Subject: crop-spraying quadcopter for our hire depots

We hire out spraying machinery to farmers and contractors. They keep asking for something that can work on slopes and wet ground where a tractor can't go. Please design a battery-powered agricultural spraying quadcopter for us. We would take 3,000 a year.

It must carry 40 L (40 kg) and spray up to 12 L/min, with the droplet size set from the ground during flight. Ready to fly but dry, it should weigh no more than 48 kg, so that two people can lift it. We want 0.12 h (about 7 minutes) of hover with a full tank, drawing no more than 12.5 kW, or the packs come back too hot to charge.

It has to run on the packs that we own, as many as you need: 13 cells, 48.1 V, 20 Ah, 6.7 kg, 130 x 186 x 317 mm high, lifted by a handle on top and with blade contacts. Customers change them in the field without tools.

Packed for the road it must fit a space 1.6 x 1.6 m and 0.8 m high. Hirers are rough: arm ends hit gateposts, and the machine is hosed down every night with pesticide still on it. Air reaches 40 °C. Electronics should be sealed to IP67. Our depots have hand tools only, and must be able to take the tank and pumps off within 15 minutes.

We can pay about 9,000 euros each without packs.

We understand that you can call on the usual trade: composites, plastics moulding of all kinds, foundries, forging, welding, machining, sheet and tube work, extrusion, rubber, and electronics assembly.

The designer's answer:

**Lift, packs and the road**

The full tank sets nearly everything. At the target mass the aircraft takes off at 88 kg. My parts add up to about 53.6 kg dry, so I size for 93.6 kg, or 23.4 kgf a rotor.

The road space allows 1.6 m. With about 0.1 m of guard beyond each motor, the motors can stand up to 1.4 m apart, so rigid arms fit if the blades fold. Folding arms would pack smaller than anyone asked, and put a hinge in each arm, for every knock on its end to loosen. I fix the arms and hinge the blades.

Big propellers save power, since ideal hover power falls with diameter. I put the motors 1,260 mm apart with 1,194 mm propellers, which leaves 66 mm between tips. The motor kit gives 15 N·m steadily and 26 N·m at its peak, where I expect 45 kgf at 2,900 rpm. Hover then takes 26 x 23.4 / 45 = 13.5 N·m at 2,900 x √(23.4 / 45) = 2,090 rpm. Propellers of 1.33 m, the most that the space allows, would need 13.5 x 1.33 / 1.194 = 15 N·m, leaving the motor nothing in reserve. Propellers of 1.0 m would raise the power by a fifth.

At 2,090 rpm, 13.5 N·m is 2.96 kW. Four rotors, with 87% for motors and controllers, draw 13.6 kW. At 88 kg the same sum gives 12.4 kW, or about 260 A. Two packs hold 1,924 Wh, and 0.12 h at 13.6 kW takes 1,630 Wh of it. One pack can't do it.

Packs standing on the deck would end at 553 + 317 = 870 mm, over the height limit. So they hang behind the tank, from 299 to 616 mm. The tank lies across the aircraft under the frame, with a niche at the back for the pumps. The liquid's centre is 48 mm ahead of the frame's, so a full tank moves 40 x 48 / 1,260 = 1.5 kgf of lift from the rear rotors to the front ones.

**Arms that get knocked**

Each arm is a 46 x 2 mm tube. Full thrust of 441 N acts 565 mm from the collar's mouth: 249 N·m on a section modulus of 2,915 mm³ is 85 MPa, against a yield of about 240 MPa for 6061-T6. Fatigue at the collar's edge and at the tube's holes still has to be worked out. A carbon tube would be lighter and stiffer, but the price decides for drawn aluminium, sawn and drilled. A depot can also see when it is bent.

The tube enters a hollow extruded beam through a die-cast collar. The collar is pinched on the tube before its flange is screwed down, and a cross bolt stops twisting. The beams lie between a laser-cut deck and floor. Through bolts would crush the hollow section, so they run in aluminium sleeves 0.3 mm shorter than the beam is high; the plates then grip the beam as well. A moulded guard covers the arm's end. The speed controller rides on the arm, so an arm changes as one unit once its leads, and at the rear its hose, are freed.

The motor's base and bell are die-cast, which suits 12,000 of each a year, and their bearing and magnet seats are turned afterwards. Two 6003 bearings carry the shaft, whose head takes the lift from the bell.

Carbon blades lose on price too. I mould them in glass-filled nylon. A root 15 mm thick would leave voids in one shot, so a spar is moulded first and the blade over it. A blade of about 0.32 kg, centred 0.25 m from the shaft, pulls 0.32 x 0.25 x 304² = 7.4 kN at 2,900 rpm. Across the hinge hole, 28 x 15 mm of nylon takes it at a mean 18 MPa. The hole's edge sees about three times that, which must be checked against the fatigue and creep strength of warm, damp nylon before release. The pull also straightens the blade, so the hinge needs only friction washers.

**Keeping pesticide in the tubes**

Fixed nozzles tie droplet size to pressure. Spinning discs set it by speed, so I hang one on a wand under each rear motor. A bracket clamps the wand, which can be turned aside to 90° either side of plumb and meets stops there.

Gear or diaphragm pumps would put seals and valves in the liquid. A peristaltic pump wets only its tubes, and a stopped roller shuts them, so no valve is needed. Two 10 mm tubes on a 35 mm radius sweep 2 x 78.5 x 220 mm³ = 34.5 mL a turn. At 300 rpm that is 10.4 L/min from each pump, where 6 is asked.

The tank is rotationally moulded polyethylene. Blow moulding would want a far dearer tool for a shape with a niche and two necks, at only 3,000 a year. A rotationally moulded thread is too coarse to seal well, so turned rings are spin-welded on. The tank hangs on eight blind welded bosses, so none of its mounting screws is wetted.

**Current, heat and leads**

The packs feed two copper bars. A 16 mm² pair runs from them through each arm; at 71 A in hover it carries 4.4 A/mm². The rear arms also hold the hose and the disc motor's lead, which enter the beams from below, outside the electrical bay. Rubber seals shut the beams' inner mouths.

Spraying takes two discs at 335 W and two pumps at 94 W. At 85% efficiency and 42.9 V that is 23.5 A, so fuse, plug and spray driver are all 30 A. The controller boards are potted in finned die-cast cases. I estimate 141 °C at the transistors at rated torque in 40 °C air, against a limit of 175 °C.

I buy the motor kits, gearmotors, disc motors, flight computer, radars, camera, sealed plugs and latches.

**Building and stripping**

Floor, keel, bars and battery bay come first, then beams, hub board and computer, then the deck. Finished arms slide in, and their lugs are screwed down through the hatch. Tank, pumps, rails and legs are built as one module and raised from below. Wands, propellers and packs go on last.

One lock holds both packs; half a turn frees them. The module comes off with two latches, four M8 bolts from the deck, two hose unions and four plugs. The window in the pump bracket is 30 mm high, 27 mm inside its grommet, so the 25 mm power plug comes through and the supply lead stays with the airframe. With a 24 mm window the hood would have to come off, and the lead's two lugs under it. The legs go with the module, so the depot needs a stand for the airframe. With hand tools only it has none, so I supply each depot with two padded trestles, 1 m long and 0.7 m high. With the packs out, two people lift the airframe off the module and lay its arms across them. The trestles run lengthwise, one on each side, 0.8 m apart. There they meet the bare tubes between collar and controller, and the wands, which reach 0.31 m below the tubes, hang clear of the ground. A trestle across the front would strike the sensor boom, which is only 30 mm below the tubes.

**Against the brief**

- Dry mass, 48 kg: missed, at about 53.6 kg, still to be weighed. Tubes and blades together weigh only 4.7 kg, so carbon alone wouldn't close the gap. 5.6 kg must come out, a sixth of the 53.6 - 13.4 - 6.1 = 34.1 kg that isn't packs or motor kits. So beams, legs and battery bay have to be thinned as well as plates, castings and tank, and their strength worked out again. Until then two people lift it without its packs, at 53.6 - 13.4 = 40.2 kg.
- Hover power, 12.5 kW: missed, at 13.6 kW by calculation. The excess comes from the mass; without those 5.6 kg it is 12.4 kW, so near the limit that it must be measured in hover. That is for the rotors alone. Spraying adds 1.0 kW; please tell me whether your limit covers it, as still more mass must then come out.
- Hover of 0.12 h: to be tested. It uses 85% of the packs' energy.
- 40 kg payload: to be tested. For 93.6 kg I expect 180 kgf of thrust at the peak, and 104 kgf at the motors' steady torque. The 40 L is to be measured on the first tank.
- 12 L/min: to be tested. The pumps sweep enough, but the liquid leaves each wand through a 5 mm passage at 5 m/s.
- Droplet size in flight: provided by disc speed; the spray itself is to be tested.
- Packed size: met, at about 1.45 m each way over the guards with the blades folded inward and the wands hanging, and 685 mm high.
- Your packs, changed without tools: the bay is drawn for two of 130 x 186 x 317 mm, and its lock turns by hand. But I have assumed where their contacts, shoulders and guide slots lie, so I need one of your packs to match socket and bay to.
- IP67: missed as a whole. The potted controllers, flight computer, spray driver and their power and data plugs are meant to reach it. I order the aerial plugs, pumps' motors, radars, camera and battery sockets to it too, and put two caps in the box for the sockets when the packs are out. The disc motors with their drivers, the lamps, the aerials and the level sensor aren't specified to it yet, and must be. But the centre frame, with its hub board, is only gasketed against spray. The board must be potted in a case with sealed plugs, whose room under the hood is still to be checked; the mass that this and the sealed parts add has to be saved as well.
- Knocks and nightly hosing: to be tested. Each arm's end has its guard, but I have not sized it for a given blow.
- Slopes and wet ground: to be tested. A terrain radar measures the height over them, but the steepest slope for landing isn't worked out.
- 40 °C: to be tested, with a controller, a motor and the packs under load.
- Tank and pumps off in 15 minutes: to be tested, with the trestles.
- 3,000 a year: the forming processes suit it, but pairing the blades and balancing the bells still need a station of their own.
- 9,000 euros: not costed. Aluminium arms, moulded blades and the rotationally moulded tank serve it. The IP67 parts, the depots' trestles and any carbon will add to it.

Two more weak spots remain. I estimate the arm's first bending mode at 22 Hz, just under the rotor speed in empty hover, so every start passes through it. Blade flutter is estimated at 3,500 rpm when warm and damp, against 2,900 rpm at the top. Both need a test on a tied-down aircraft before anyone flies it, after the thinning, which shifts the arm's mode, and with the blades warm and damp. Before that, I have to work out how far the arm shakes at its mode, and change the tube's diameter or wall if it is too much.

Three changes that I call for above aren't in the model yet: it still has the parts before thinning, the hub board without its potted case, and the disc motors, lamps, aerials and level sensor without an IP67 rating.

design.py (build123d, millimetres) builds the pieces and their assembly, and ends with product, the parts list, where each made piece names the folder of its shop programs. Its other words: bodies: what moves as one, the first standing still; joins: how the copies of a body hold; joints: a tree, each at 0 in the pose drawn; stops: copies that meet at the end of a range; followers: pushed along until they touch; cables: drawn only; order: each copy with the way it comes from, and how far; show: about six seconds of the product at work; carries: the load of its use; yearly: how many are made in a year; spec: the ratings, loads, sizes and flows of such a product; turn: leaves its place by turning; drives: what moves each axis; tools: tool points with their payload; balances: it walks, flies, swims or balances. Part 1 of 4:

FILE: design.py
"""Agricultural spraying quadcopter with a 40 L tank. X forward, Y left, Z up, the feet on z = 0."""

import functools
import math

from build123d import *


CUT, KEEP = Mode.SUBTRACT, Mode.INTERSECT
SIDES = (1, -1)

# Layout
MOTOR_XY = 630
ARM_Z = 520
ARM_HEADING = 40
ARM_NAMES = ("front left", "front right", "rear left", "rear right")
ARM_CORNERS = ((1, 1), (1, -1), (-1, 1), (-1, -1))
ROTOR_ANGLES = (-19, 9, -4, -52)
ROTOR_HANDS = (1, -1, -1, 1)  # 1 turns anticlockwise from above

# Arm: x outward from the motor's axis, z up from the tube's axis
TUBE_D, TUBE_WALL = 46, 2
TUBE_END, TUBE_ROOT = 38, -670
CROSS_BOLT_X, CROSS_HOLE, CROSS_SLEEVE = -645, 6.2, (8, 6.1, 45)  # the sleeve keeps the leads off the bolt
PEG_D, PEG_X = 6, 22  # pegs key saddle and controller to the tube
HOSE_HOLE_D = 20
LEAD_HOLE_D, LEAD_HOLE_X = 24, -186
BARB = 0.6  # of grommets
NYLON_PRESS = 0.04  # of steel pins in glass-filled nylon

# Motor saddle and its cap
SADDLE_LENGTH, SADDLE_WIDTH, SADDLE_X = 110, 76, -17
SADDLE_BOSS, SADDLE_ROOF, PEDESTAL_Z = 16, 35, 58
CLAMP_GAP = 0.5
WAND_X = -15
CLAMP_PITCH = (70, 60)
CLAMP_BOLTS = [(WAND_X + i * CLAMP_PITCH[0] / 2, j * CLAMP_PITCH[1] / 2) for i in SIDES for j in SIDES]
CAP_BOSS_Z = -30
MOTOR_SCREWS = [(22 * i, 17.5 * j) for i in SIDES for j in SIDES]  # four M6 on a 56 mm circle
PEDESTAL_ROOF = 5
PILOT_DEPTH = 2.5
STOCK = 0.5  # on the machined faces of castings

# Motor: z up from the pedestal
MOTOR_D, STATOR_D, STATOR_STACK = 146, 136, 27
YOKE_BORE, MAGNET_BORE = 141, 137.2
SPIGOT_D, SPIGOT_TOP, STATOR_SEAT = 44, 50, 20
BEARING_BORE, BEARING_D, BEARING_WIDTH = 17, 35, 10  # 6003
BEARING_Z, BEARING_SEAT = (-2, 36), 34.97  # 35 P7, tight to 105 C; the bearings have C3 clearance
BEARING_SPRING, BEARING_PRELOAD = (34.6, 30, 0.5), 0.04
BEARING_TOP = BEARING_Z[1] + BEARING_WIDTH
SPACER_LENGTH = BEARING_Z[1] - BEARING_Z[0] - BEARING_WIDTH
SHOULDER_D = 31
BASE_R, BASE_DISC = 70, (10, 13)
PHASE_SLOT_X, PHASE_SLOT = -44, (34, 26, 6)  # passes the phase leads with their plug
RING_Z = (16, 54)
BELL_SPIGOT = 3
BELL_RIM, BELL_TOP, BELL_PAD, BELL_PAD_D = 60, 67, 78, 60
BELL_VENTS = 12
SHAFT_D, SHAFT_HEAD_D, SHAFT_HEAD, SHAFT_FOOT = 16.99, 24, 3.5, -1.5

# Propeller, 47 x 18 inch
PROP_D = 1194
HINGE_R = 48
HUB_PLATE, HUB_GAP = 4, 17
HUB_R, HUB_EYE_R = 32, 24
HUB_BLOCK = (40, 56)
HUB_SCREWS = [(12 * i, 20 * j) for i in SIDES for j in SIDES]
HUB_PIN_D, HUB_PINS = 5, [(0, 22 * j) for j in SIDES]
BUSH_D, BUSH_BORE, BLADE_FOLD = 16, 8.2, 90
ROOT_R, ROOT_THICK, ROOT_LENGTH = 22, HUB_GAP - 2, 30
BLADE_ROWS = [  # from the hinge: x, leading edge, trailing edge, pitch angle, thickness, rise
    (52, 23, -25, 5, 13.5, 0), (75, 28, -38, 14, 12, 0), (105, 35, -56, 20, 11, 0), (140, 38, -64, 21, 10, 0),
    (190, 38, -62, 17, 9.2, 0), (250, 36, -57, 14, 8.4, 0), (320, 33, -50, 11, 7.4, 0), (390, 29, -43, 9.5, 6, 1),
    (455, 24, -37, 8, 4.6, 2), (505, 17, -32, 7.5, 3.5, 3), (PROP_D / 2 - HINGE_R, 2, -26, 7, 2.5, 4)]
SPAR_SHARE, SPAR_INSET, SPAR_END = 0.36, 4, 415  # of the blade's thickness; from its leading edge; from the hinge
SPAR_CHORDS = (0.89, 0.8, 0.72, 0.69, 0.66, 0.63, 0.58, 0.52, 0.5, 0.5, 0.5)  # how far back it reaches in each row
SPAR_PIP_D, SPAR_PIPS = 4, [(150, 26), (150, -20), (270, 10), (400, 10)]  # centre it in the blade's mould

# Speed controller
ESC_X, ESC_LENGTH, ESC_WIDTH = -146.5, 143, 74
ESC_FOOT, ESC_ROOF, ESC_WALL, FIN_TOP = 7, 51, 2.5, 55
ESC_SIDE_X, ESC_SIDE_Z = (-112, -183), 18
ESC_PEG_X = -212.5
ESC_BOARD, ESC_BOARD_X, ESC_BOARD_Z = (128, 56), -143, 45.5
POWER_X, POWER_Y, SIGNAL_X, LAMP_LEAD_X, PHASE_X = -184, 7, -194, -176, -104  # where the leads meet the board
PHASE_PITCH, PHASE_SOCKET, PHASE_PLUG, PHASE_OUTLET = 11, (9, 32, 2), (13, 36, 4), (12, 56.5)
PHASE_PINS = [(0, PHASE_PITCH * n) for n in (-1, 0, 1)]
ESC_BOARD_HOLES = [(x, 24 * j) for x in (PHASE_X - ESC_BOARD_X, -60) for j in SIDES]
BOARD_THICK, GAP_PAD, GAP_PAD_SET = 1.6, (14, 54, 1.5), 1.3
GAP_PADS = [(PHASE_X + 12.5 * i, 0) for i in SIDES]
CAPACITOR_PITCH, ESC_PARTS_HEIGHT = 11.15, 3.2
CAPACITORS = [(CAPACITOR_PITCH * n - 50.6, 20.5 * j) for n in range(6) for j in SIDES]  # from the board's centre
POTTING_Z = ESC_BOARD_Z - BOARD_THICK - ESC_PARTS_HEIGHT - 2.3
CRADLE_WALL, CRADLE_TOP = 2.5, 26
CRADLE_HALF = ESC_WIDTH / 2 + 0.2 + CRADLE_WALL

# End guard
GUARD_TOP, GUARD_BOTTOM, GUARD_WIDTHS, GUARD_R = 62, -58, (80, 70), 20
GUARD_BACK, GUARD_WALL = 46, 2.5
GUARD_FACE = [(98, -70), (94, -50), (90, -25), (89, 10), (93, 38), (101, 56), (107, 76)]
LAMP_SEAT, LAMP_Z, LAMP_SIZE = 81, 2, (42, 86)
LAMP_SCREWS = [(15.5 * i, LAMP_Z + 35 * j) for i in SIDES for j in SIDES]

# Spray wand: z up from its pivot
PIVOT_Z, WAND_LEAN, WAND_Y, WAND_RANGE = -79, 15, 36, (-105, 75)
BRACKET_R, BRACKET_FACES, BRACKET_PLATE, LIMITER_D = 27, (-23, 17), 4, 9
KNUCKLE_D, KNUCKLE_HALF, KNUCKLE_SEAT = 50, 18, -10
WAND_STOP, WAND_LUG, PIVOT_FLAT, KEYED_WASHER = (20, 19), (66, 5), 3.2, 2
WAND_D, WAND_WALL, WAND_TUBE = 36, 1.5, (-32, -140)
WAND_SPIGOT_D, WAND_SPIGOT = 32.7, 26
WAND_SCREW_Z, WAND_RIB, WAND_RIB_R = (-46, -126), 5.6, 8.3
NOZZLE_D, NOZZLE_END, NOZZLE_SCREW_Z = 50, -222, -216
FEED_D, FEED_SPIGOT_D, FEED_Z = 47, 44, (-210, -240)
FEED_INLET_Z, FEED_OUTLET_Y, FEED_R, INLET_REACH = -231, 10.5, 12, 14
INLET_HOLE = (10, 12.5)  # tapped and drilled depth
DISC_D, DISC_Z, DISC_VANES = 68, -251, 18
ATOMIZER_LENGTH = 50

# Centre frame
BEAM, BEAM_BORE, BEAM_X, BEAM_FLUTE = 58, 46.4, (-625, -797), 3.5
BEAM_PORTS = [(24 * i, 24 * j) for i in SIDES for j in SIDES]
STUD_X, HANDLE_X, BEAM_BOLT_X, ANTENNA_X, ANTENNA_OFFSET = -684, -745, (-710, -780), -637, 16
BOLT_SLEEVE, MODULE_SLEEVE, SLEEVE_PLAY = (10, 7, BEAM - 0.3), (12, 9, BEAM - 0.3), 0.2  # keep the bolts from crushing the beam; short, so that the plates grip it too
POWER_WAYS, SIGNAL_WAY, SPRAY_WAY, COAX_Z = ((-11.5, 9), (-11.5, -9)), (-7.7, 17), (-8.2, -17), 22  # y, z of the leads in a left arm
HOSE_ENTRY, SPRAY_ENTRY, LEAD_PORT = (-728, 12), (-762.5, 0), 15  # into the rear beams from below; each port passes a lug or plug
BEAM_SEAL, FLUTE_SEAL, FLUTE_SEAL_X = (54.8, BEAM, 2.5), (20, 16, 4), -692
COLLAR_LENGTH, COLLAR_BLOCK, COLLAR_FLANGE, COLLAR_BORE = 60, 34, 6, 46.1
PINCH_AT, PINCH_EARS = (-578, 33.5), (19, 17)
PLATE = 4
FLOOR_Z, DECK_Z = ARM_Z - BEAM / 2, ARM_Z + BEAM / 2
BULKHEAD_X, BULKHEAD_FLANGE, BULKHEAD_WEB, BULKHEAD_LIP = 120, 16, 3, 6
BULKHEAD_SCREW_X, BULKHEAD_SCREW_Y = 110.5, (-135, -45, 0, 45, 135)
HATCH, HOOD, HOOD_HEIGHT, HOOD_FLANGE, COVER_WALL = (170, 150), (200, 180), 54, 12, 2.5
HOOD_SCREWS = [(x, 84 * j) for x in (-70, 0, 70) for j in SIDES]
GASKET, GASKET_SET, HOOD_FOOT_D = 3, 2, 7.5
NOSE_TIP, NOSE_END, NOSE_HALF = 292, 246, (88, 66)
NOSE_SCREWS = [(x, y * j) for x, y in ((140, 91), (220, 77)) for j in SIDES]
NOSE_LEAD_AT, NOSE_LEAD_D = (222, -24), 26
KEEL, KEEL_X, KEEL_SCREW_X = (12, 20), (-118, 290), (-47, 10, 60, 215, 282)  # carries the nose
BOOM, BOOM_X, BOOM_SCREW_X = (12, 10), (228, 432), (238, 270)  # holds the terrain radar clear of the tank
HANDLE_HEIGHT, HANDLE_WIDTH, HANDLE_LEG = 84, 18, 16.4

# Batteries and their bay
BATTERY_Y, BATTERY_WIDTH, BATTERY_X = 69, 130, (-317, -131)
BATTERY_Z, CASE_FRONT, CASE_CHAMFER, BOOT = (299, 616), -180, 21, 6
BAY_REAR, BAY_HALF, BAY_Z, BAY_WALL = -322, 140, (452, 570), 3
BAY_FLOOR = BAY_Z[0] + BAY_WALL
BAY_RIBS = [(-260, 52), (-240, 38), (-218, 38)]  # x, and length from the rim
BAY_BOLTS = [(y * j, ARM_Z + z) for y, z in ((118, 14), (118, -14), (20, 14)) for j in SIDES]
SOCKET_X, SOCKET_SIZE, SOCKET_SCREW_Y = -149, (40, 60, 90), 20
PACK_LEAD_Y, PACK_SIGNAL_Y = 51, 82
GUIDE_Y, GUIDE_TOP, PACK_PLAY = 42.3, 566, 0.8  # ramps that lead a pack into the floor's opening
LOCK_X, LOCK_R, LOCK_FLAT, LOCK_HUB, LOCK_SECTOR, LOCK_PLAY = -327, 27, 8.2, 9.3, 60, 1
LOCK_STOP_D, DETENT_Y, DETENT, DETENT_BALL, DETENT_STROKE = 5, 11, (4, 6), 3, 0.6

# Power bus and avionics
BUS_X, POST_HEIGHTS = (-66, -28), (32, 12)  # plus, minus
BUS_SIZE, POST_Y = (20, 182, 5), 84
BUS_Z = [FLOOR_Z + height for height in POST_HEIGHTS]
ARM_LUGS = [(y * j, (plus * j, minus * j)) for y, plus, minus in ((68, 20, 35), (34, 10, 25)) for j in SIDES]  # place along the bars, heading on each
PACK_LUGS, FEED_LUGS = [(j * PACK_LEAD_Y, (180, 180)) for j in SIDES], [(12 * j, (0, 0)) for j in SIDES]
LUGS = [*ARM_LUGS, *PACK_LUGS, *FEED_LUGS]
LUG_LENGTH, LUG_RISE, LUG_PALM, POST_STUD, FUSE_HEIGHT = 28, 5, 2, 12, 11
HUB_BOARD, HUB_BOARD_X, STANDOFF = (56, 124), 56, 12
HUB_BOARD_HOLES = [(x * i, y) for i in SIDES for x, y in ((23, 57), (19, -13), (23, -57))]
HUB_PLUGS = {"rear left": (-22, 44), "left pack": (-20.5, 27), "supply": (-21, 0), "right pack": (-20.5, -27), "rear right": (-22, -44),
             "front left": (22, 44), "computer supply": (22, 33.5), "computer supply 2": (22, 25), "spray bus": (-2, 0), "computer bus": (20, -26), "front right": (22, -44)}
SUPPLY_PITCH = 7.2  # XT60
COMPUTER_X, COMPUTER_SIZE = 153, (60, 104, 40)
COMPUTER_PORT_Z, COMPUTER_PLUG_Y, COAX_PLUG_Y, NOSE_LEAD_Y = 30, (11, -11), (44, -44, 29, -29), (-10, 0, 10)
PLUG, COAX_PLUG, PLUG_X = (12, 15, 40, 8), (6.35, 8, 18, 4), 111  # M12 and SMA: thread, body, length, depth of thread
COMPUTER_SCREWS = [(22 * i, 44 * j) for i in SIDES for j in SIDES]
RADAR_AT, RADAR_D, RADAR_LENGTH, RADAR_FOOT = (334, 0, 508), 76, 250, (278, 66)
TERRAIN_X, CAMERA_X, SENSOR_SCREWS = 365, 414, [(10 * s, 0) for s in SIDES]

# Spray module's frame and legs
STUD_AT = (MOTOR_XY + STUD_X * math.cos(math.radians(ARM_HEADING)), MOTOR_XY + STUD_X * math.sin(math.radians(ARM_HEADING)))
HANDLE_AT = (MOTOR_XY + HANDLE_X * math.cos(math.radians(ARM_HEADING)), MOTOR_XY + HANDLE_X * math.sin(math.radians(ARM_HEADING)))
STUD_NUT, CROSS_BEAM, CROSS_WALL = 24, 25, 2
CROSS_Z = FLOOR_Z - PLATE - STUD_NUT - CROSS_BEAM / 2
RAIL, RAIL_BORE, RAIL_X, SLEEVE_HOLE = 32, 28.4, (-152, 210), 12
RAIL_Y, RAIL_Z = STUD_AT[1], CROSS_Z - CROSS_BEAM / 2 - RAIL / 2
LEG_D, LEG_WALL, LEG_BEND = 28, 1.5, 56
FOOT = (306, LEG_D / 2)
COUPLER_AT, COUPLER_D, COUPLER_WALL, COUPLER_LENGTH, COUPLER_BOLT = (8, 276, 102), 36, 3.8, 124, 38
FRONT_LEG = [(58, RAIL_Y, RAIL_Z), (268, RAIL_Y, RAIL_Z), (424, *FOOT), (248, *FOOT), (152, *COUPLER_AT[1:]), (COUPLER_AT[0] + 1, *COUPLER_AT[1:])]
REAR_LEG = [(-58, RAIL_Y, RAIL_Z), (-186, RAIL_Y, RAIL_Z), (-434, *FOOT), (-238, *FOOT), (-134, *COUPLER_AT[1:]), (COUPLER_AT[0] - 1, *COUPLER_AT[1:])]
LATCH_X, LATCH_Y, LATCH_FOOT, KEEPER, KEEPER_SCREW = -20, 216, 3, 2, 7
LATCH_SCREWS = [(12 * i, 10.5 * j) for i in SIDES for j in SIDES]
LATCH_PIVOT, LATCH_DRAW, LATCH_SWING = 10, 6, 15

# Tank
ROOF_BOSS_X, FRONT_BOSS_X, BOSS_D, BOSS_HOLE, TANK_GAP = (76, -76), 176, 44, 20, 8.8  # blind bosses, welded on from outside
BOSS_INSERT, BOSS_THREAD = (14, 13), 11
SHOULDER_X, SHOULDER_SLOPE = 118, 0.55
STIRRUP_LENGTH, STIRRUP_HEIGHT, STIRRUP_WALL = 30, 53, 3
TANK_WALL, TANK_R, TANK_TOP, TANK_BOTTOM = 4, 22, RAIL_Z - RAIL / 2 - TANK_GAP, 128
TANK_FACETS = [  # a point on each facet of the left half, and its outward direction
    ((0, 329, 240), (0, 1, 0.07)), ((-192, 170, 270), (-1, 0.12, 0.06)), ((-178, 300, 240), (-0.55, 0.75, 0.28)),
    ((0, 250, TANK_TOP), (0, 0.45, 1)), ((SHOULDER_X, 0, TANK_TOP), (SHOULDER_SLOPE, 0, 1)), ((104, 328, 240), (0.42, 0.85, -0.3)),
    ((246, 0, 280), (1, 0, 0)), ((0, 328, 241), (0, 0.46, -1)), ((-190, 0, 205), (-0.8, 0, -1)), ((250, 0, 212), (0.6, 0, -1)),
    ((228, 215, 224), (0.62, 0.5, -0.6)), ((-180, 0, 335), (-1, 0, 0.42))]
HANGER_X, HANGER_SCREWS = -61, [(0, 250), (0, 305)]  # a driver reaches them between the pumps' motors
RECESS_X, RECESS_HALF = HANGER_X + TANK_GAP, (122, 190)  # the pumps' niche
NECK_D, NECK_BORE, NECK_LEAN, NECK_AT = 104, 80, 15, (20, 286, 452)
NECK_PITCH, NECK_THREAD, NECK_RING, NECK_HOLE = 4, 19, 28, 85
SUMP_AT = (NECK_AT[0], 0, TANK_BOTTOM - NECK_RING)
CAP_DEPTH, CAP_ROOF, CAP_D, SUMP_CAP_D, CAP_GASKET, CAP_SEAL = 20, 3, 122, 136, 4, 2.9
SUMP_CAP_DEPTH = CAP_DEPTH + CAP_ROOF
CAP_GASKET_D, CAP_GASKET_BORE, CAP_SPIGOT_D, CAP_SPIGOT_BORE, SUMP_OPENING = 99, 77, 78, 74, 84
SUMP_OUTLETS = [(0, 24 * j) for j in SIDES]
SUMP_BOSS, OUTLET_REACH, OUTLET_SEAL, OUTLET_SEAL_SET = 4, 12, 1.5, 1.2
LEVEL_AT, LEVEL_HOLE_D = (70, 0), 20

# Pumps: z up from the shelf
PUMP_X, PUMP_Y, PUMP_Z = -116, 56, 222
SHELF, SHELF_BEND, SHELF_X, SHELF_HALF, HANGER_HALF = 2.5, 3, (-152, HANGER_X), 92, 62
HANGER_BOLT_Y, HANGER_WINDOW_Z, HANGER_LEAD_Z = 45, 412, 415
TRACK_R, PUMP_WALL, PUMP_DEPTH, PUMP_BACK = 42, 3, 62, -47
PUMP_TUBE_D, PUMP_TUBE_BORE, PUMP_DECKS, PUMP_TUBE_END = 14, 10, (-22.5, -42.5), -62
PUMP_TUBE_R = TRACK_R - PUMP_TUBE_D / 2
PUMP_MID = sum(PUMP_DECKS) / 2
ROLLER_D, ROLLER_BORE, ROLLER_LENGTH, ROLLER_R = 24, 6.1, 40.4, 26.7  # the gap to the track is 15 to 20% under two tube walls
ROLLER_ANGLES = (60, 180, 300)
CARRIER_GAP, CARRIER_PLATE, CARRIER_NOSE, ROLLER_PIN_D, ROLLER_PIN = 20.5, 4, 5, 6, 50
LID_SEAT = (19, 5)  # 6800 bearing
GEARMOTOR_SCREWS = [(14 * i, 14 * j) for i in SIDES for j in SIDES]
GEARMOTOR_PILOT = 26
PUMP_SCREWS = [(49, 0), (-25, 49), (-25, -49)]
WEAR_PLATE_D, WEAR_SCREW_X = 48, 16
MANIFOLD_X, UNION_NUT = -72, 16
SPRAY_HUB_Z, SPRAY_HUB_SIZE, SPRAY_HUB_SCREW = 368, (30, 96, 52), 36
SPRAY_SOCKET, SPRAY_SOCKETS = 12, {"left disc": (33, 12), "right disc": (-33, 12),
                                   "left pump": (33, -12), "bus": (11, -12), "level": (-11, -12), "right pump": (-33, -12)}
POWER_PLUG, POWER_SOCKET = (21, 25, 56, 8), (0, 12)  # SP21, two poles: thread, body, length, depth of thread; its place on the spray hub


def level(z):
    return Plane.XY.offset(z)


def across(x):
    """Sketch axes Y and Z; it looks along +X."""
    return Plane.YZ.offset(x)


def flank(y):
    """Sketch axes X and Z; it looks along -Y."""
    return Plane.XZ.offset(-y)


def polar(r, angle):
    return r * math.cos(math.radians(angle)), r * math.sin(math.radians(angle))


def discs(plane, d, points=((0, 0),)):
    with BuildSketch(plane) as sketch:
        with Locations(*points):
            Circle(d / 2)
    return sketch.sketch


def pads(plane, width, height, r, points=((0, 0),)):
    with BuildSketch(plane) as sketch:
        with Locations(*points):
            RectangleRounded(width, height, r) if r else Rectangle(width, height)
    return sketch.sketch


def hexagon(plane, flats):
    with BuildSketch(plane) as sketch:
        RegularPolygon(flats / 2, 6, major_radius=False)
    return sketch.sketch


def outline(plane, points, r=0, inset=0):
    """A polygon, with its corners rounded to r, then drawn in by inset."""
    turn = sum(a[0] * b[1] - a[1] * b[0] for a, b in zip(points, [*points[1:], points[0]]))
    with BuildSketch(plane) as sketch:
        Polygon(*(points if turn > 0 else points[::-1]), align=None)
        if r:
            fillet(sketch.vertices(), r)
        if inset:
            offset(amount=-inset)
    return sketch.sketch


def section(points):
    """Half a section, as (radius, z), to revolve about Z."""
    return outline(Plane.XZ, points)


def both_sides(points):
    """A whole outline from its half on one side of the sketch's second axis."""
    return [*points, *((-u, v) for u, v in points[::-1])]


def rim(part, axis=Axis.Z, end=-1):
    """The outer edges of the last (or first) face along an axis."""
    return part.faces().sort_by(axis)[end].outer_wire().edges()


# Arms

def make_arm_tube():
    with BuildPart() as tube:
        extrude(discs(across(TUBE_ROOT), TUBE_D), TUBE_END - TUBE_ROOT)
        extrude(discs(across(TUBE_ROOT), TUBE_D - 2 * TUBE_WALL), TUBE_END - TUBE_ROOT, mode=CUT)
        extrude(discs(flank(0), CROSS_SLEEVE[0], [(CROSS_BOLT_X, 0)]), TUBE_D, both=True, mode=CUT)
        extrude(discs(flank(0), HOSE_HOLE_D, [(WAND_X, 0)]), TUBE_D, both=True, mode=CUT)
        extrude(discs(level(0), LEAD_HOLE_D, [(LEAD_HOLE_X, 0)]), TUBE_D, mode=CUT)
        extrude(discs(level(0), PEG_D + 0.2, [(ESC_PEG_X, 0)]), TUBE_D, mode=CUT)
        extrude(discs(level(0), PEG_D + 0.2, [(PEG_X, 0)]), -TUBE_D, mode=CUT)
    return tube.part


def motor_saddle_casting():
    niches = [(x, y + math.copysign(3.3, y)) for x, y in CLAMP_BOLTS]
    with BuildPart() as room:
        extrude(pads(level(CLAMP_GAP), SADDLE_LENGTH - 10, SADDLE_WIDTH - 6, 6, [(SADDLE_X, 0)]), SADDLE_ROOF - 3.5, taper=2)
        chamfer(rim(room), 4)
        extrude(pads(level(CLAMP_GAP), 66, 58, 8, [(-3, 0)]), PEDESTAL_Z - PEDESTAL_ROOF - CLAMP_GAP, taper=1.5)
        extrude(pads(level(PEDESTAL_Z), 13.4, 20, 6.5, niches), -PEDESTAL_Z, taper=0.7, mode=CUT)
        extrude(pads(level(SADDLE_ROOF), 5, CLAMP_PITCH[1], 0, [(CLAMP_BOLTS[-1][0], 0)]), -SADDLE_ROOF, taper=1.5, mode=CUT)
    with BuildPart() as saddle:
        extrude(pads(level(CLAMP_GAP), SADDLE_LENGTH, SADDLE_WIDTH, 9, [(SADDLE_X, 0)]), SADDLE_ROOF - CLAMP_GAP, taper=2)
        chamfer(rim(saddle), 6)
        extrude(pads(level(SADDLE_ROOF - 10), 75, 64, 11, [(-2.5, 0)]), PEDESTAL_Z + STOCK - SADDLE_ROOF + 10, taper=2)
        add(room.part, mode=CUT)
        extrude(discs(across(0), TUBE_D), SADDLE_LENGTH, both=True, mode=CUT)
        extrude(discs(flank(0), HOSE_HOLE_D, [(WAND_X, 0)]), SADDLE_WIDTH, both=True, mode=CUT)
        extrude(discs(level(PEDESTAL_Z + STOCK), SHOULDER_D), -8, taper=3, mode=CUT)
        extrude(discs(level(PEDESTAL_Z + STOCK), 7.2, MOTOR_SCREWS), -6, taper=3, mode=CUT)
        extrude(pads(level(PEDESTAL_Z + STOCK), 8.6, 15, 4, niches), SADDLE_BOSS - PEDESTAL_Z - STOCK, taper=1, mode=CUT)
        extrude(discs(level(CLAMP_GAP), 4.7, CLAMP_BOLTS), SADDLE_BOSS, taper=1, mode=CUT)
    return saddle.part


def drilled(d, depth):
    """The half section of a blind hole from z = 0 down, with the drill's point."""
    return section([(0, 0), (d / 2, 0), (d / 2, -depth), (0, -depth - 0.3 * d)])


def tapped_hole(d, core, thread, depth):
    with BuildPart() as hole:
        revolve(drilled(core, depth))
        extrude(discs(level(0), d), -thread)
    return hole.part


def make_motor_saddle():
    casting = motor_saddle_casting()
    with BuildPart() as saddle:
        add(casting)
        split(bisect_by=level(PEDESTAL_Z), keep=Keep.BOTTOM)
        extrude(discs(level(PEDESTAL_Z), BEARING_D + 0.2), -PILOT_DEPTH, mode=CUT)  # the lower bearing pilots the motor
        extrude(discs(level(0), 6, CLAMP_BOLTS), SADDLE_BOSS, mode=CUT)
    return saddle.part


def make_saddle_cap():
    with BuildPart() as cap:
        extrude(discs(across(SADDLE_X), TUBE_D + 7), SADDLE_LENGTH, both=True)
        extrude(pads(level(-CLAMP_GAP), 2 * SADDLE_LENGTH, 2 * SADDLE_WIDTH, 0), -4.5)
        extrude(pads(level(-CLAMP_GAP), SADDLE_LENGTH, SADDLE_WIDTH, 9, [(SADDLE_X, 0)]), CAP_BOSS_Z, taper=2, mode=KEEP)
        extrude(discs(level(-CLAMP_GAP), 13.5, CLAMP_BOLTS), CAP_BOSS_Z + CLAMP_GAP, taper=1.5)
        extrude(discs(across(0), TUBE_D), SADDLE_LENGTH, both=True, mode=CUT)
        extrude(discs(flank(0), HOSE_HOLE_D, [(WAND_X, 0)]), SADDLE_WIDTH, both=True, mode=CUT)
        extrude(discs(level(-CLAMP_GAP), 8.1, CLAMP_BOLTS), CAP_BOSS_Z, taper=1.5, mode=CUT)
        extrude(discs(level(-TUBE_D / 2 - 0.5), PEG_D, [(PEG_X, 0)]), 6, taper=2)
    return cap.part


def guard_outline(x, inset=0):
    return outline(across(x), both_sides([(GUARD_WIDTHS[1] / 2, GUARD_BOTTOM), (GUARD_WIDTHS[0] / 2, GUARD_TOP)]), GUARD_R, inset)


def guard_body(inset):
    """The guard's outside, or its room when drawn in by the wall."""
    with BuildPart() as body:
        extrude(guard_outline(GUARD_BACK, inset), 70, taper=2)
        with BuildSketch(flank(GUARD_WIDTHS[0])):
            with BuildLine():
                face = Spline(*[(x - inset, z) for x, z in GUARD_FACE])
                Polyline(face @ 1, (130, GUARD_FACE[-1][1]), (130, GUARD_FACE[0][1]), face @ 0)
            make_face()
        extrude(amount=2 * GUARD_WIDTHS[0], mode=CUT)
        fillet(rim(body, Axis.X), 6 - inset)
        width, height = (size + 4 + 2 * inset for size in LAMP_SIZE)
        extrude(pads(across(LAMP_SEAT + 30), width, height, 10 + inset, [(0, LAMP_Z)]), -30 - inset, taper=3, mode=CUT)
    return body.part


def make_end_guard():
    outside, room = guard_body(0), guard_body(GUARD_WALL)
    with BuildPart() as guard:
        add(outside)
        add(room, mode=CUT)
        extrude(discs(across(LAMP_SEAT), 3.9, LAMP_SCREWS), -GUARD_WALL, mode=CUT)
        extrude(discs(across(LAMP_SEAT), 10), -GUARD_WALL, mode=CUT)  # the lamp's lead
    return guard.part


def make_guard_back():
    plug_d, boss_top = TUBE_D - 2 * TUBE_WALL - 0.5, LAMP_SEAT - GUARD_WALL
    with BuildPart() as back:
        extrude(guard_outline(GUARD_BACK), TUBE_END - GUARD_BACK, taper=20)
        extrude(guard_outline(GUARD_BACK, 2.7), TUBE_END + GUARD_WALL - GUARD_BACK, taper=20, mode=CUT)
        extrude(discs(across(TUBE_END), plug_d), -26, taper=0.5)
        extrude(discs(across(GUARD_BACK), plug_d - 2 * GUARD_WALL), -40, taper=0.5, mode=CUT)
        extrude(discs(across(TUBE_END), 9.6, LAMP_SCREWS), boss_top - TUBE_END, taper=1)
        extrude(discs(across(TUBE_END), 5.4, LAMP_SCREWS), 25, taper=1, mode=CUT)
        extrude(discs(across(boss_top), 2.95, LAMP_SCREWS), -13, taper=0.55, mode=CUT)
        extrude(discs(level(0), PEG_D + 0.1, [(PEG_X, 0)]), -TUBE_D / 2, mode=CUT)
    return back.part


def make_tube_grommet(hole, top, blind=False):
    """A rubber bush from a flange at z = top down into the arm tube, where its barb follows the wall."""
    bore = TUBE_D - 2 * TUBE_WALL
    with BuildPart() as grommet:
        extrude(discs(level(0), hole + 2 * BARB), top)
        extrude(discs(across(0), bore), hole, both=True, mode=KEEP)
        extrude(discs(level(0), hole), top)
        extrude(discs(level(top), hole + 4), 1.2, taper=30)
        extrude(discs(across(0), bore - 2.4), hole, both=True, mode=CUT)
        extrude(discs(level(0), hole - 2.4), top if blind else top + 2, mode=CUT)
    return grommet.part


def make_lamp():
    with BuildPart() as lamp:
        extrude(pads(across(LAMP_SEAT), 23, 78, 6, [(0, LAMP_Z)]), 8)
        fillet(rim(lamp, Axis.X), 2.5)
        extrude(pads(across(LAMP_SEAT), *LAMP_SIZE, 8, [(0, LAMP_Z)]), 4)
        extrude(flatted(across(LAMP_SEAT), 9, 3.8), -10)  # keyed socket
        extrude(discs(across(LAMP_SEAT), 3.9, LAMP_SCREWS), 4, mode=CUT)
    return lamp.part


# Speed controllers

ESC_BOSSES = [(ESC_BOARD_X + x, y) for x, y in ESC_BOARD_HOLES]
BOARD_TAP = (5.5, 6.5)  # tapped and drilled depth


def controller_room():
    ceiling = ESC_ROOF - ESC_WALL
    with BuildPart() as room:
        extrude(pads(level(ESC_FOOT), ESC_LENGTH - 2 * ESC_WALL, ESC_WIDTH - 2 * ESC_WALL, 3.5, [(ESC_X, 0)]), ceiling - ESC_FOOT, taper=1)
        extrude(pads(level(ceiling), 41, ESC_WIDTH, 0, [(PHASE_X, 0)]), ESC_BOARD_Z + GAP_PAD_SET - ceiling, taper=10, mode=CUT)  # takes the bridge's heat
        extrude(discs(level(ceiling), 8, ESC_BOSSES), ESC_BOARD_Z - ceiling, taper=3, mode=CUT)
        extrude(pads(level(ceiling), 10, 16, 4, [(x, j * ESC_WIDTH / 2) for x in ESC_SIDE_X for j in SIDES]), -ceiling, taper=1, mode=CUT)
        extrude(pads(level(ceiling), 16, 9, 4, [(ESC_PEG_X - 3.5, 0)]), -ceiling, taper=1, mode=CUT)
    return room.part


def controller_case_casting():
    room, (length, width, r) = controller_room(), PHASE_SOCKET
    with BuildPart() as case:
        extrude(pads(level(ESC_FOOT), ESC_LENGTH, ESC_WIDTH, 6, [(ESC_X, 0)]), ESC_ROOF - ESC_FOOT, taper=1)
        fillet(rim(case), 2)
        extrude(pads(level(ESC_ROOF), 88, 2.6, 1, [(ESC_X - 14, 8 * k) for k in range(-2, 3)]), FIN_TOP - ESC_ROOF, taper=2.5)
        extrude(pads(level(ESC_ROOF), 122, 2.6, 1, [(ESC_BOARD_X, y) for _, y in ESC_BOSSES[:2]]), FIN_TOP - ESC_ROOF, taper=2.5)
        extrude(discs(level(ESC_ROOF), 7.5, ESC_BOSSES), FIN_TOP - ESC_ROOF, taper=3)
        add(room, mode=CUT)
        extrude(discs(across(ESC_X), TUBE_D), ESC_LENGTH, both=True, mode=CUT)
        extrude(pads(level(ESC_ROOF), length + 1.4, width + 1.4, r, [(PHASE_X, 0)]), -5, taper=3, mode=CUT)
        extrude(discs(level(TUBE_D / 2 + 0.5), PEG_D, [(ESC_PEG_X, 0)]), -4, taper=2)
    return case.part


def make_controller_case():
    casting, hole = controller_case_casting(), tapped_hole(3, 2.5, *BOARD_TAP)
    with BuildPart() as case:
        add(casting)
        extrude(discs(flank(0), 4, [(x, ESC_SIDE_Z) for x in ESC_SIDE_X]), ESC_WIDTH, both=True, mode=CUT)
        with Locations(*[Pos(x, y, ESC_BOARD_Z) * Rot(180, 0, 0) for x, y in ESC_BOSSES]):
            add(hole, mode=CUT)
    return case.part


def cradle_section():
    r, half = TUBE_D / 2, CRADLE_HALF - CRADLE_WALL
    with BuildSketch() as sketch:
        for grow, mode in ((CRADLE_WALL, Mode.ADD), (0, CUT)):
            with BuildLine():
                steps = [(r + grow, 0), (r + grow, ESC_FOOT - grow), (half + grow, ESC_FOOT - grow), (half + grow, CRADLE_TOP)]
                Polyline(*both_sides(steps))
                CenterArc((0, 0), r + grow, 180, 180)
            make_face(mode=mode)
        fillet([v for v in sketch.vertices() if v.Y > 1 and abs(v.Y - ESC_FOOT) > 0.1], 1)
    return sketch.sketch


def make_controller_cradle():
    with BuildPart() as cradle:
        extrude(across(ESC_X) * cradle_section(), ESC_LENGTH / 2, both=True)
        extrude(discs(flank(0), 4.5, [(x, ESC_SIDE_Z) for x in ESC_SIDE_X]), ESC_WIDTH, both=True, mode=CUT)
    return cradle.part


def bare_board(size, holes):
    with BuildPart() as board:
        extrude(pads(level(0), *size, 2), BOARD_THICK)
        extrude(discs(level(0), 3.2, holes), BOARD_THICK, mode=CUT)
    return board.part


def make_controller_board():
    return bare_board(ESC_BOARD, ESC_BOARD_HOLES)


def make_gap_pad():
    with BuildPart() as pad:
        extrude(pads(level(0), *GAP_PAD[:2], 3), GAP_PAD[2])
    return pad.part


def make_potting():
    """Poured into the upturned case: it seals the board and the socket's foot, and grips the leads."""
    room, under = controller_room(), ESC_BOARD_Z - BOARD_THICK
    with BuildPart() as potting:
        add(room)
        split(bisect_by=level(POTTING_Z), keep=Keep.TOP)
        extrude(pads(level(under), *ESC_BOARD, 2, [(ESC_BOARD_X, 0)]), BOARD_THICK, mode=CUT)
        extrude(pads(level(under), ESC_BOARD[0] - 2, ESC_BOARD[1] - 1, 2, [(ESC_BOARD_X, 0)]), -ESC_PARTS_HEIGHT, mode=CUT)  # one room for all the low parts
        extrude(pads(level(under), CAPACITOR_PITCH + 0.1, 11, 0, [(ESC_BOARD_X + x, y) for x, y in CAPACITORS]), POTTING_Z - under, mode=CUT)
        extrude(discs(level(under), BUTTON_HEADS[3], ESC_BOSSES), -ESC_PARTS_HEIGHT, mode=CUT)
        extrude(discs(level(under), 8.5, [(POWER_X, j * POWER_Y) for j in SIDES]), POTTING_Z - under, mode=CUT)
        extrude(discs(level(under), 4, [(SIGNAL_X, 0), (LAMP_LEAD_X, 0)]), POTTING_Z - under, mode=CUT)
        extrude(pads(level(ESC_BOARD_Z), 24, 24, 1, [(POWER_X, 0)]), 1.2, mode=CUT)  # the leads' solder joints
        extrude(pads(level(ESC_BOARD_Z), *GAP_PAD[:2], 3, GAP_PADS), GAP_PAD[2], mode=CUT)
        extrude(pads(level(ESC_BOARD_Z), PHASE_SOCKET[0], PHASE_PLUG[1], PHASE_SOCKET[2], [(PHASE_X, 0)]), GAP_PAD[2], mode=CUT)
    return potting.part


def phase_socket_body():
    """One corner is cut off as a key; the plug's hood snaps over a barb on each long side."""
    length, width, r = PHASE_SOCKET
    with BuildPart() as body:
        extrude(pads(level(ESC_BOARD_Z), *PHASE_SOCKET), FIN_TOP - ESC_BOARD_Z)
        extrude(pads(level(ESC_BOARD_Z), length, PHASE_PLUG[1], r), GAP_PAD_SET)
        extrude(pads(level(ESC_ROOF + 2), length + 0.8, 8, 0), 2, taper=11)
        extrude(pads(level(ESC_ROOF), 4, 4, 0, [Pos(length / 2, width / 2) * Rot(0, 0, 45)]), FIN_TOP, mode=CUT)
    return body.part


def make_phase_socket():
    body = phase_socket_body()
    with BuildPart() as socket:
        add(body)
        extrude(discs(level(FIN_TOP), 5, PHASE_PINS), ESC_BOARD_Z - FIN_TOP, mode=CUT)
    return socket.part


def make_phase_plug():
    body, (reach, z) = phase_socket_body(), PHASE_OUTLET
    with BuildPart() as plug:
        extrude(pads(level(ESC_ROOF), *PHASE_PLUG), 11)
        fillet(rim(plug), 1)
        extrude(discs(across(0), 8, [(y, z) for _, y in PHASE_PINS]), reach)
        add(body, mode=CUT)
        extrude(discs(level(FIN_TOP), 5, PHASE_PINS), -8)
    return plug.part


# Motors

def motor_base_casting():
    low, high = BASE_DISC
    r, bore, neck = SPIGOT_D / 2, BEARING_D / 2, SHOULDER_D / 2
    with BuildPart() as base:
        revolve(section([(bore - 0.3, -STOCK), (r, -STOCK), (r + 0.5, low), (BASE_R + STOCK, low), (BASE_R + 0.3, high + 1.5), (67.5, high + 1.5), (67.3, high),
                         (r + 1.7, high), (r + 1.5, STATOR_SEAT + STOCK), (r + 0.8, STATOR_SEAT + STOCK), (r + 0.3, SPIGOT_TOP), (neck - 0.2, SPIGOT_TOP),
                         (neck, BEARING_TOP - STOCK), (bore - 1.1, BEARING_TOP - STOCK)]))
        extrude(discs(level(low), 14, MOTOR_SCREWS), -low - STOCK, taper=2)
        extrude(pads(level(low), 10, 11, 0, [Rot(0, 0, math.degrees(math.atan2(y, x))) * Pos(23, 0) for x, y in MOTOR_SCREWS]), -low - STOCK, taper=2)
        extrude(pads(level(low), 45, 3.2, 1, [Rot(0, 0, a) * Pos(43, 0) for a in (0, 90, 270)]), -5, taper=3)
        extrude(pads(level(low), 33, 3.2, 1, [Rot(0, 0, a) * Pos(49, 0) for a in range(45, 360, 90)]), -5, taper=3)
        extrude(pads(level(high), 22, 22, 6, [Rot(0, 0, 22.5 + a) * Pos(51, 0) for a in range(-135, 135, 45)]), low - high, taper=5, mode=CUT)  # air in, water out
        extrude(pads(level(high), *PHASE_SLOT, [(PHASE_SLOT_X, 0)]), low - high, taper=5, mode=CUT)
        extrude(discs(level(-STOCK), 4.6, MOTOR_SCREWS), low, taper=2, mode=CUT)
    return base.part


BASE_BORE = [(BEARING_SEAT / 2 + 0.5, 0), (BEARING_SEAT / 2, 0.5), (BEARING_SEAT / 2, BEARING_TOP), (SHOULDER_D / 2 - 1, BEARING_TOP)]
BASE_SPIGOT = [(SPIGOT_D / 2 - 0.8, SPIGOT_TOP), (SPIGOT_D / 2, SPIGOT_TOP - 0.8), (SPIGOT_D / 2, STATOR_SEAT), (SPIGOT_D / 2 + 3, STATOR_SEAT)]


def make_motor_base():
    casting = motor_base_casting()
    with BuildPart() as base:
        add(casting)
        split(bisect_by=level(0), keep=Keep.TOP)
        revolve(section([(0, 0), *BASE_BORE, (0, BEARING_TOP)]), mode=CUT)
        revolve(section([*BASE_SPIGOT, (BASE_SPIGOT[-1][0], SPIGOT_TOP)]), mode=CUT)
        extrude(discs(level(0), 2 * BASE_R), SPIGOT_TOP, mode=KEEP)
        extrude(discs(level(0), 6, MOTOR_SCREWS), BASE_DISC[1], mode=CUT)
    return base.part


BELL_ROOM = [(67.5, RING_Z[1] - BELL_SPIGOT), (67.1, BELL_RIM - 0.5), (60.5, BELL_TOP - 3)]


def motor_bell_casting():
    r, pad, under = MOTOR_D / 2, BELL_PAD_D / 2, BELL_TOP - 3
    with BuildPart() as bell:
        revolve(section([(8.1, BEARING_TOP - STOCK), (11.2, BEARING_TOP - STOCK), (12.7, BELL_PAD - 4), (pad - 3.4, BELL_PAD - 4), (pad - 2.8, under), *BELL_ROOM[::-1],
                         (YOKE_BORE / 2 + 0.3, RING_Z[1] - BELL_SPIGOT), (YOKE_BORE / 2 + 0.5, RING_Z[1] - STOCK), (r + STOCK, RING_Z[1] - STOCK), (r + 0.3, BELL_RIM), (62, BELL_TOP),
                         (pad + 0.4, BELL_TOP), (pad, BELL_PAD + STOCK), (7.4, BELL_PAD + STOCK)]))
        extrude(discs(level(BELL_PAD - 3), 12, HUB_SCREWS), under + 1 - BELL_PAD + 3, taper=3)
        extrude(discs(level(BELL_PAD + STOCK), 4.6, HUB_SCREWS), -11, taper=2, mode=CUT)
        vents = [Rot(0, 0, 360 * k / BELL_VENTS) * Pos(56, 0) for k in range(BELL_VENTS)]
        extrude(pads(level(BELL_TOP + 1), 19, 17, 4, vents), -10, taper=3, mode=CUT)
    return bell.part


BELL_SEAT = [(YOKE_BORE / 2 - 0.52, RING_Z[1] - BELL_SPIGOT), (YOKE_BORE / 2 - 0.02, RING_Z[1] - BELL_SPIGOT + 0.5), (YOKE_BORE / 2 - 0.02, RING_Z[1]),
             (MOTOR_D / 2, RING_Z[1]), (MOTOR_D / 2, BELL_RIM + 1), (MOTOR_D / 2 + 1, BELL_RIM + 1)]
BELL_BORE = [(BEARING_BORE / 2 + 0.4, BEARING_TOP), (BEARING_BORE / 2 + 0.01, BEARING_TOP + 0.4), (BEARING_BORE / 2 + 0.01, BELL_PAD + 1)]


def make_motor_bell():
    """Balanced with its magnet ring to G6.3, by putty inside the rim."""
    casting = motor_bell_casting()
    with BuildPart() as bell:
        add(casting)
        split(bisect_by=level(BELL_PAD), keep=Keep.BOTTOM)
        split(bisect_by=level(BEARING_TOP), keep=Keep.TOP)
        revolve(section([*BELL_SEAT, (BELL_SEAT[-1][0], BELL_SEAT[0][1])]), mode=CUT)
        revolve(section([(0, BEARING_TOP), *BELL_BORE, (0, BELL_PAD + 1)]), mode=CUT)
        extrude(discs(level(BELL_PAD), 6, HUB_SCREWS), -14, mode=CUT)
    return bell.part


SHAFT_PROFILE = [(SHAFT_D / 2 - 0.6, SHAFT_FOOT), (SHAFT_D / 2, SHAFT_FOOT + 0.6), (SHAFT_D / 2, BELL_PAD), (SHAFT_HEAD_D / 2, BELL_PAD), (SHAFT_HEAD_D / 2, BELL_PAD + SHAFT_HEAD)]


def make_motor_shaft():
    """Its head takes the lift from the bell; the screw in its foot passes it to the bearings."""
    hole = tapped_hole(8, 6.8, 19, 23)
    with BuildPart() as shaft:
        revolve(section([(0, SHAFT_FOOT), *SHAFT_PROFILE, (0, BELL_PAD + SHAFT_HEAD)]))
        with Locations(Pos(0, 0, SHAFT_FOOT) * Rot(180, 0, 0)):
            add(hole, mode=CUT)
    return shaft.part


def make_ring(outside, bore, length):
    with BuildPart() as ring:
        extrude(discs(level(0), outside), length)
        extrude(discs(level(0), bore), length, mode=CUT)
    return ring.part


def sleeve(outside, bore, length):
    with BuildPart() as turned:
        extrude(discs(level(0), outside), length)
        chamfer(rim(turned), 0.4)
        extrude(discs(level(0), bore), length, mode=CUT)
    return turned.part


OUTER_SPACER = (BEARING_D - 0.2, SHOULDER_D, SPACER_LENGTH)
INNER_SPACER = (21.5, BEARING_BORE + 0.2, SPACER_LENGTH - BEARING_PRELOAD)  # short, so that the shaft's screw takes up the bearings' play
BLADE_BUSH = (BUSH_D - 0.2, BUSH_BORE, HUB_GAP - 0.2)  # short, so that the nut sets the blade's friction
CRUSH_SLEEVE = (SLEEVE_HOLE - 0.2, 9, CROSS_BEAM - CROSS_WALL)
PUMP_ROLLER = (ROLLER_D, ROLLER_BORE, ROLLER_LENGTH)


def make_outer_spacer():
    return sleeve(*OUTER_SPACER)


def make_inner_spacer():
    return sleeve(*INNER_SPACER)

def make_stator():
    """36 wound teeth on a spoked carrier."""
    low = STATOR_SEAT + 1
    with BuildPart() as stator:
        extrude(discs(level(low), STATOR_D), STATOR_STACK)
        extrude(pads(level(low), 8, 2, 0, [Rot(0, 0, a + 5) * Pos(STATOR_D / 2, 0) for a in range(0, 360, 10)]), STATOR_STACK, mode=CUT)
        extrude(pads(level(low - 3.5), 14, 7.5, 0, [Rot(0, 0, a) * Pos(57.5, 0) for a in range(0, 360, 10)]), STATOR_STACK + 7)
        extrude(discs(level(low + 5), 88), STATOR_STACK, mode=CUT)
        extrude(discs(level(low), 14, [polar(35, a) for a in range(30, 360, 60)]), 5, mode=CUT)
        extrude(discs(level(STATOR_SEAT), SPIGOT_D + 6), STATOR_STACK + 1)
        extrude(discs(level(STATOR_SEAT), SPIGOT_D + 0.04), STATOR_STACK + 1, mode=CUT)
    return stator.part


def make_magnet_ring():
    low, high = STATOR_SEAT + 1, STATOR_SEAT + 1 + STATOR_STACK
    yoke, r = YOKE_BORE / 2, MOTOR_D / 2
    with BuildPart() as ring:
        revolve(section([(yoke, RING_Z[0]), (r - 1, RING_Z[0]), (r, RING_Z[0] + 1), (r, RING_Z[1]), (yoke, RING_Z[1]), (yoke, high), (MAGNET_BORE / 2, high), (MAGNET_BORE / 2, low), (yoke, low)]))
    return ring.part


# Propellers

def hub_outline():
    lean = math.degrees(math.acos((HUB_R - HUB_EYE_R) / HINGE_R))
    (x0, y0), (x1, y1) = polar(HUB_R, lean), polar(HUB_EYE_R, lean)
    with BuildSketch() as sketch:
        with BuildLine():
            for s in SIDES:
                ThreePointArc((-s * x0, s * y0), (0, s * HUB_R), (s * x0, s * y0))
                Line((s * x0, s * y0), (s * (HINGE_R + x1), s * y1))
                ThreePointArc((s * (HINGE_R + x1), s * y1), (s * (HINGE_R + HUB_EYE_R), 0), (s * (HINGE_R + x1), -s * y1))
                Line((s * (HINGE_R + x1), -s * y1), (s * x0, -s * y0))
        make_face()
    return sketch.sketch


HUB_HOLES = [(SHAFT_HEAD_D + 0.2, [(0, 0)]), (6.6, HUB_SCREWS), (HUB_PIN_D, HUB_PINS), (BUSH_BORE, [(s * HINGE_R, 0) for s in SIDES])]


def make_hub_plate():
    with BuildPart() as plate:
        extrude(hub_outline(), HUB_PLATE, dir=(0, 0, 1))
        for d, points in HUB_HOLES:
            extrude(discs(level(0), d, points), HUB_PLATE, mode=CUT)
    return plate.part


def make_hub_block():
    """Spaces the hub plates, and stops the blades when they are folded."""
    with BuildPart() as block:
        extrude(pads(level(0), *HUB_BLOCK, 0), HUB_GAP)
        extrude(discs(level(0), 6.6, HUB_SCREWS), HUB_GAP, mode=CUT)
        extrude(discs(level(0), HUB_PIN_D, HUB_PINS), HUB_GAP, mode=CUT)
        extrude(discs(level(0), 20), HUB_GAP, mode=CUT)
    return block.part


def make_blade_bush():
    return sleeve(*BLADE_BUSH)


def blade_section(x, lead, trail, angle, thick, rise, hand, blunt, edges, share):
    """A cambered aerofoil, thickest at a quarter of its chord, or a share of its thickness between two edges; blunt runs from 1 at the square root to 0."""
    chord, slope, (front, back) = lead - trail, math.tan(math.radians(angle)), edges
    land = blunt * thick / 2 + (1 - blunt) * 0.6
    lean = share * ROOT_THICK / 2 * math.tan(math.radians(2))

    def point(y, side):
        t = min(1, max(0, (lead - lean - y) / (chord - 2 * lean)))
        camber = 0.16 * chord * t * (1 - t) * (1 - blunt)
        return hand * y, rise + y * slope + camber + side * share * (land + (thick / 2 - land) * 3.08 * t ** 0.5 * (1 - t) ** 1.5)

    with BuildSketch(across(x)) as sketch:
        with BuildLine():
            for side in SIDES:
                skin = Spline(*[point(front - lean - t * (front - back - 2 * lean), side) for t in (0, 0.05, 0.15, 0.3, 0.5, 0.75, 1)])
                Line(point(front, 0), skin @ 0)
                Line(skin @ 1, point(back, 0))
        make_face()
    return sketch.sketch


def blade_body(hand, spar=False):
    """The blade's outside, or that of its spar."""
    rows = [(ROOT_LENGTH, ROOT_R, -ROOT_R, 0, ROOT_THICK, 0), *BLADE_ROWS]
    r, share = (ROOT_R - SPAR_INSET, SPAR_SHARE) if spar else (ROOT_R, 1)
    edges = [(lead, trail) for _, lead, trail, *_ in rows]
    if spar:
        edges = [(r, -r), *((lead - SPAR_INSET, lead - reach * (lead - trail)) for (lead, trail), reach in zip(edges[1:], SPAR_CHORDS))]
    sections = [blade_section(*row, hand, max(0, 1 - 0.42 * k), pair, share) for k, (row, pair) in enumerate(zip(rows, edges))]
    with BuildPart() as body:
        with BuildSketch():
            Circle(r)
            Rectangle(ROOT_LENGTH + 2, 2 * r, align=(Align.MIN, Align.CENTER))
        extrude(amount=share * ROOT_THICK / 2, both=True, taper=2)
        split(bisect_by=across(ROOT_LENGTH), keep=Keep.BOTTOM)
        loft(sections)
        if spar:
            split(bisect_by=across(0.5 - r), keep=Keep.TOP)  # a flat for the gate
            split(bisect_by=across(SPAR_END), keep=Keep.BOTTOM)
            with Locations(*[(x, hand * y) for x, y in SPAR_PIPS]):
                Cylinder(SPAR_PIP_D / 2, 3 * ROOT_THICK)
    return body.part


def bored_blade(body, other=None, mode=CUT):
    with BuildPart() as moulding:
        add(body)
        if other:
            add(other, mode=mode)
        Hole(BUSH_D / 2)
    return moulding.part


def blade(hand):
    """Moulded over its spar, so that the thick section is free of voids. It is stiff enough in twist not to flutter under 3,500 rpm, warm and damp. Paired to 0.05 g m."""
    return bored_blade(blade_body(hand), blade_body(hand, spar=True))


def blade_spar(hand):
    return bored_blade(blade_body(hand, spar=True), blade_body(hand), KEEP)


def make_spar_ccw():
    return blade_spar(1)


def make_spar_cw():
    return blade_spar(-1)


def make_blade_ccw():
    return blade(1)


def make_blade_cw():
    return blade(-1)


# Spray wands

def bracket_outline(y, inset, top):
    r = BRACKET_R - inset
    with BuildSketch(flank(y)) as sketch:
        with BuildLine():
            keel = CenterArc((0, 0), r, 182, 176)
            Polyline(keel @ 1, (r + 1.7, top), (-r - 1.7, top), keel @ 0)
        make_face()
    return sketch.sketch


def screw_ribs(z):
    """Two ribs inside a spigot, which the tube's screws bite into."""
    return pads(level(z), WAND_RIB, 10, 1, [(0, j * (WAND_RIB_R + 5)) for j in SIDES])


def knuckle_bore():
    end, depth = WAND_TUBE[0] - WAND_SPIGOT, WAND_SPIGOT + 17
    with BuildPart() as bore:
        extrude(discs(level(end), WAND_SPIGOT_D - 5.4), depth, taper=0.55)
        extrude(screw_ribs(end + depth), -depth, taper=0.55, mode=CUT)
    return bore.part


def make_wand_bracket():
    top, (back, face) = CAP_BOSS_Z - PIVOT_Z, BRACKET_FACES
    stop = [(0, top - BRACKET_PLATE + 0.5 - WAND_STOP[1] / 2)]
    with BuildPart() as bracket:
        extrude(bracket_outline(0, 0, top), 30, both=True)
        extrude(pads(level(top), 80, face - back - 1, 0, [(0, (face + back) / 2)]), -top - BRACKET_R - 1, taper=0.7, mode=KEEP)
        extrude(pads(level(top), CLAMP_PITCH[0] + 16, CLAMP_PITCH[1] + 16, 8), -BRACKET_PLATE, taper=2)
        extrude(discs(flank(face), KNUCKLE_D - 2), 2.5)
        extrude(pads(flank(face - 2), *WAND_STOP, 0, stop), -18, taper=0.6)  # the knuckle's lugs meet it
        extrude(pads(flank(face + 16), WAND_STOP[0] - 6, WAND_STOP[1] - 4, 1, [(0, stop[0][1] + 1)]), 16, taper=1, mode=CUT)
        extrude(bracket_outline(back, 3, top - BRACKET_PLATE), face - back - 4.5, dir=(0, 1, 0), taper=0.7, mode=CUT)
        extrude(discs(flank(face), 16.5), face - back, taper=0.7)
        extrude(discs(flank(back), 8.9), back - face + 3, taper=0.55, mode=CUT)
        extrude(discs(flank(face), 8.3), 3, mode=CUT)
        extrude(discs(level(top), LIMITER_D + 0.3, [(x - WAND_X, y) for x, y in CLAMP_BOLTS]), -BRACKET_PLATE, taper=1, mode=CUT)
    return bracket.part


def make_wand_knuckle():
    shoulder, r = WAND_TUBE[0], WAND_SPIGOT_D / 2
    end, bore = shoulder - WAND_SPIGOT, knuckle_bore()
    with BuildPart() as knuckle:
        extrude(discs(flank(0), KNUCKLE_D), KNUCKLE_HALF, both=True, taper=1)
        extrude(pads(flank(0), *WAND_LUG, 1, [(0, 0.2 - (WAND_STOP[0] + WAND_LUG[1]) / 2)]), KNUCKLE_HALF, both=True, taper=0.6)  # stop lugs
        revolve(section([(0, -10), (WAND_D / 2 - 0.5, -10), (WAND_D / 2 - 0.5, shoulder), (r, shoulder), (r, end + 1), (r - 1, end), (0, end)]))
        extrude(discs(flank(KNUCKLE_HALF), KNUCKLE_D - 6), 2 * KNUCKLE_HALF - 3.5, taper=1, mode=CUT)
        extrude(discs(flank(-KNUCKLE_HALF), 21), -KNUCKLE_HALF - KNUCKLE_SEAT - 6, taper=1)
        extrude(hexagon(flank(KNUCKLE_SEAT + 6), 13.4), 6, taper=1, mode=CUT)  # holds the ISO 4017 M8 head
        extrude(discs(flank(0), 8.7), KNUCKLE_HALF, taper=0.6, mode=CUT)
        add(bore, mode=CUT)
        extrude(discs(flank(0), 2.3, [(0, WAND_SCREW_Z[0])]), WAND_D, both=True, mode=CUT)
    return knuckle.part


def make_wand_tube():
    top, bottom = WAND_TUBE
    with BuildPart() as tube:
        extrude(discs(level(bottom), WAND_D), top - bottom)
        extrude(discs(level(bottom), WAND_D - 2 * WAND_WALL), top - bottom, mode=CUT)
        extrude(discs(flank(0), 3.2, [(0, z) for z in WAND_SCREW_Z]), WAND_D, both=True, mode=CUT)
    return tube.part


NOZZLE_ROOM = [(FEED_SPIGOT_D / 2 + 0.25, NOZZLE_END), (FEED_SPIGOT_D / 2 + 0.05, -205), (16, WAND_TUBE[1] - 6), (12.9, WAND_TUBE[1] - 2), (12.5, WAND_TUBE[1] + WAND_SPIGOT)]


def nozzle_room():
    top = NOZZLE_ROOM[-1][1]
    with BuildPart() as room:
        revolve(section([(0, NOZZLE_END), *NOZZLE_ROOM, (0, top)]))
        extrude(screw_ribs(top), WAND_SCREW_Z[1] - 5 - top, taper=0.55, mode=CUT)
    return room.part


def make_nozzle_housing():
    shoulder, r = WAND_TUBE[1], WAND_SPIGOT_D / 2
    top, room = shoulder + WAND_SPIGOT, nozzle_room()
    with BuildPart() as housing:
        revolve(section([(0, NOZZLE_END), (0, top), (r - 1, top), (r, top - 1), (r, shoulder), (WAND_D / 2 + 0.5, shoulder), (NOZZLE_D / 2, -205), (NOZZLE_D / 2, NOZZLE_END)]))
        add(room, mode=CUT)
        extrude(discs(flank(0), 2.3, [(0, WAND_SCREW_Z[1])]), WAND_D, both=True, mode=CUT)
        extrude(discs(flank(0), 3.4, [(0, NOZZLE_SCREW_Z)]), NOZZLE_D, both=True, mode=CUT)
    return housing.part


FEED_NOSE = [(19, FEED_Z[1]), (21, FEED_Z[1] + 2), (21, NOZZLE_END - 3), (FEED_D / 2, NOZZLE_END - 1.5), (FEED_D / 2, NOZZLE_END)]
FEED_SPIGOT = [(FEED_SPIGOT_D / 2 - 0.8, FEED_Z[0]), (FEED_SPIGOT_D / 2, FEED_Z[0] - 0.8), (FEED_SPIGOT_D / 2, NOZZLE_END)]
FEED_BORE = [(6.9, FEED_Z[1]), (6.52, FEED_Z[1] + 0.4), (6.52, FEED_Z[1] + 5), (5, FEED_Z[1] + 5)]  # a sealed 686 bearing finds the shaft's line here, and is bonded
FEED_SCREWS = [(s * FEED_R, 0) for s in SIDES]
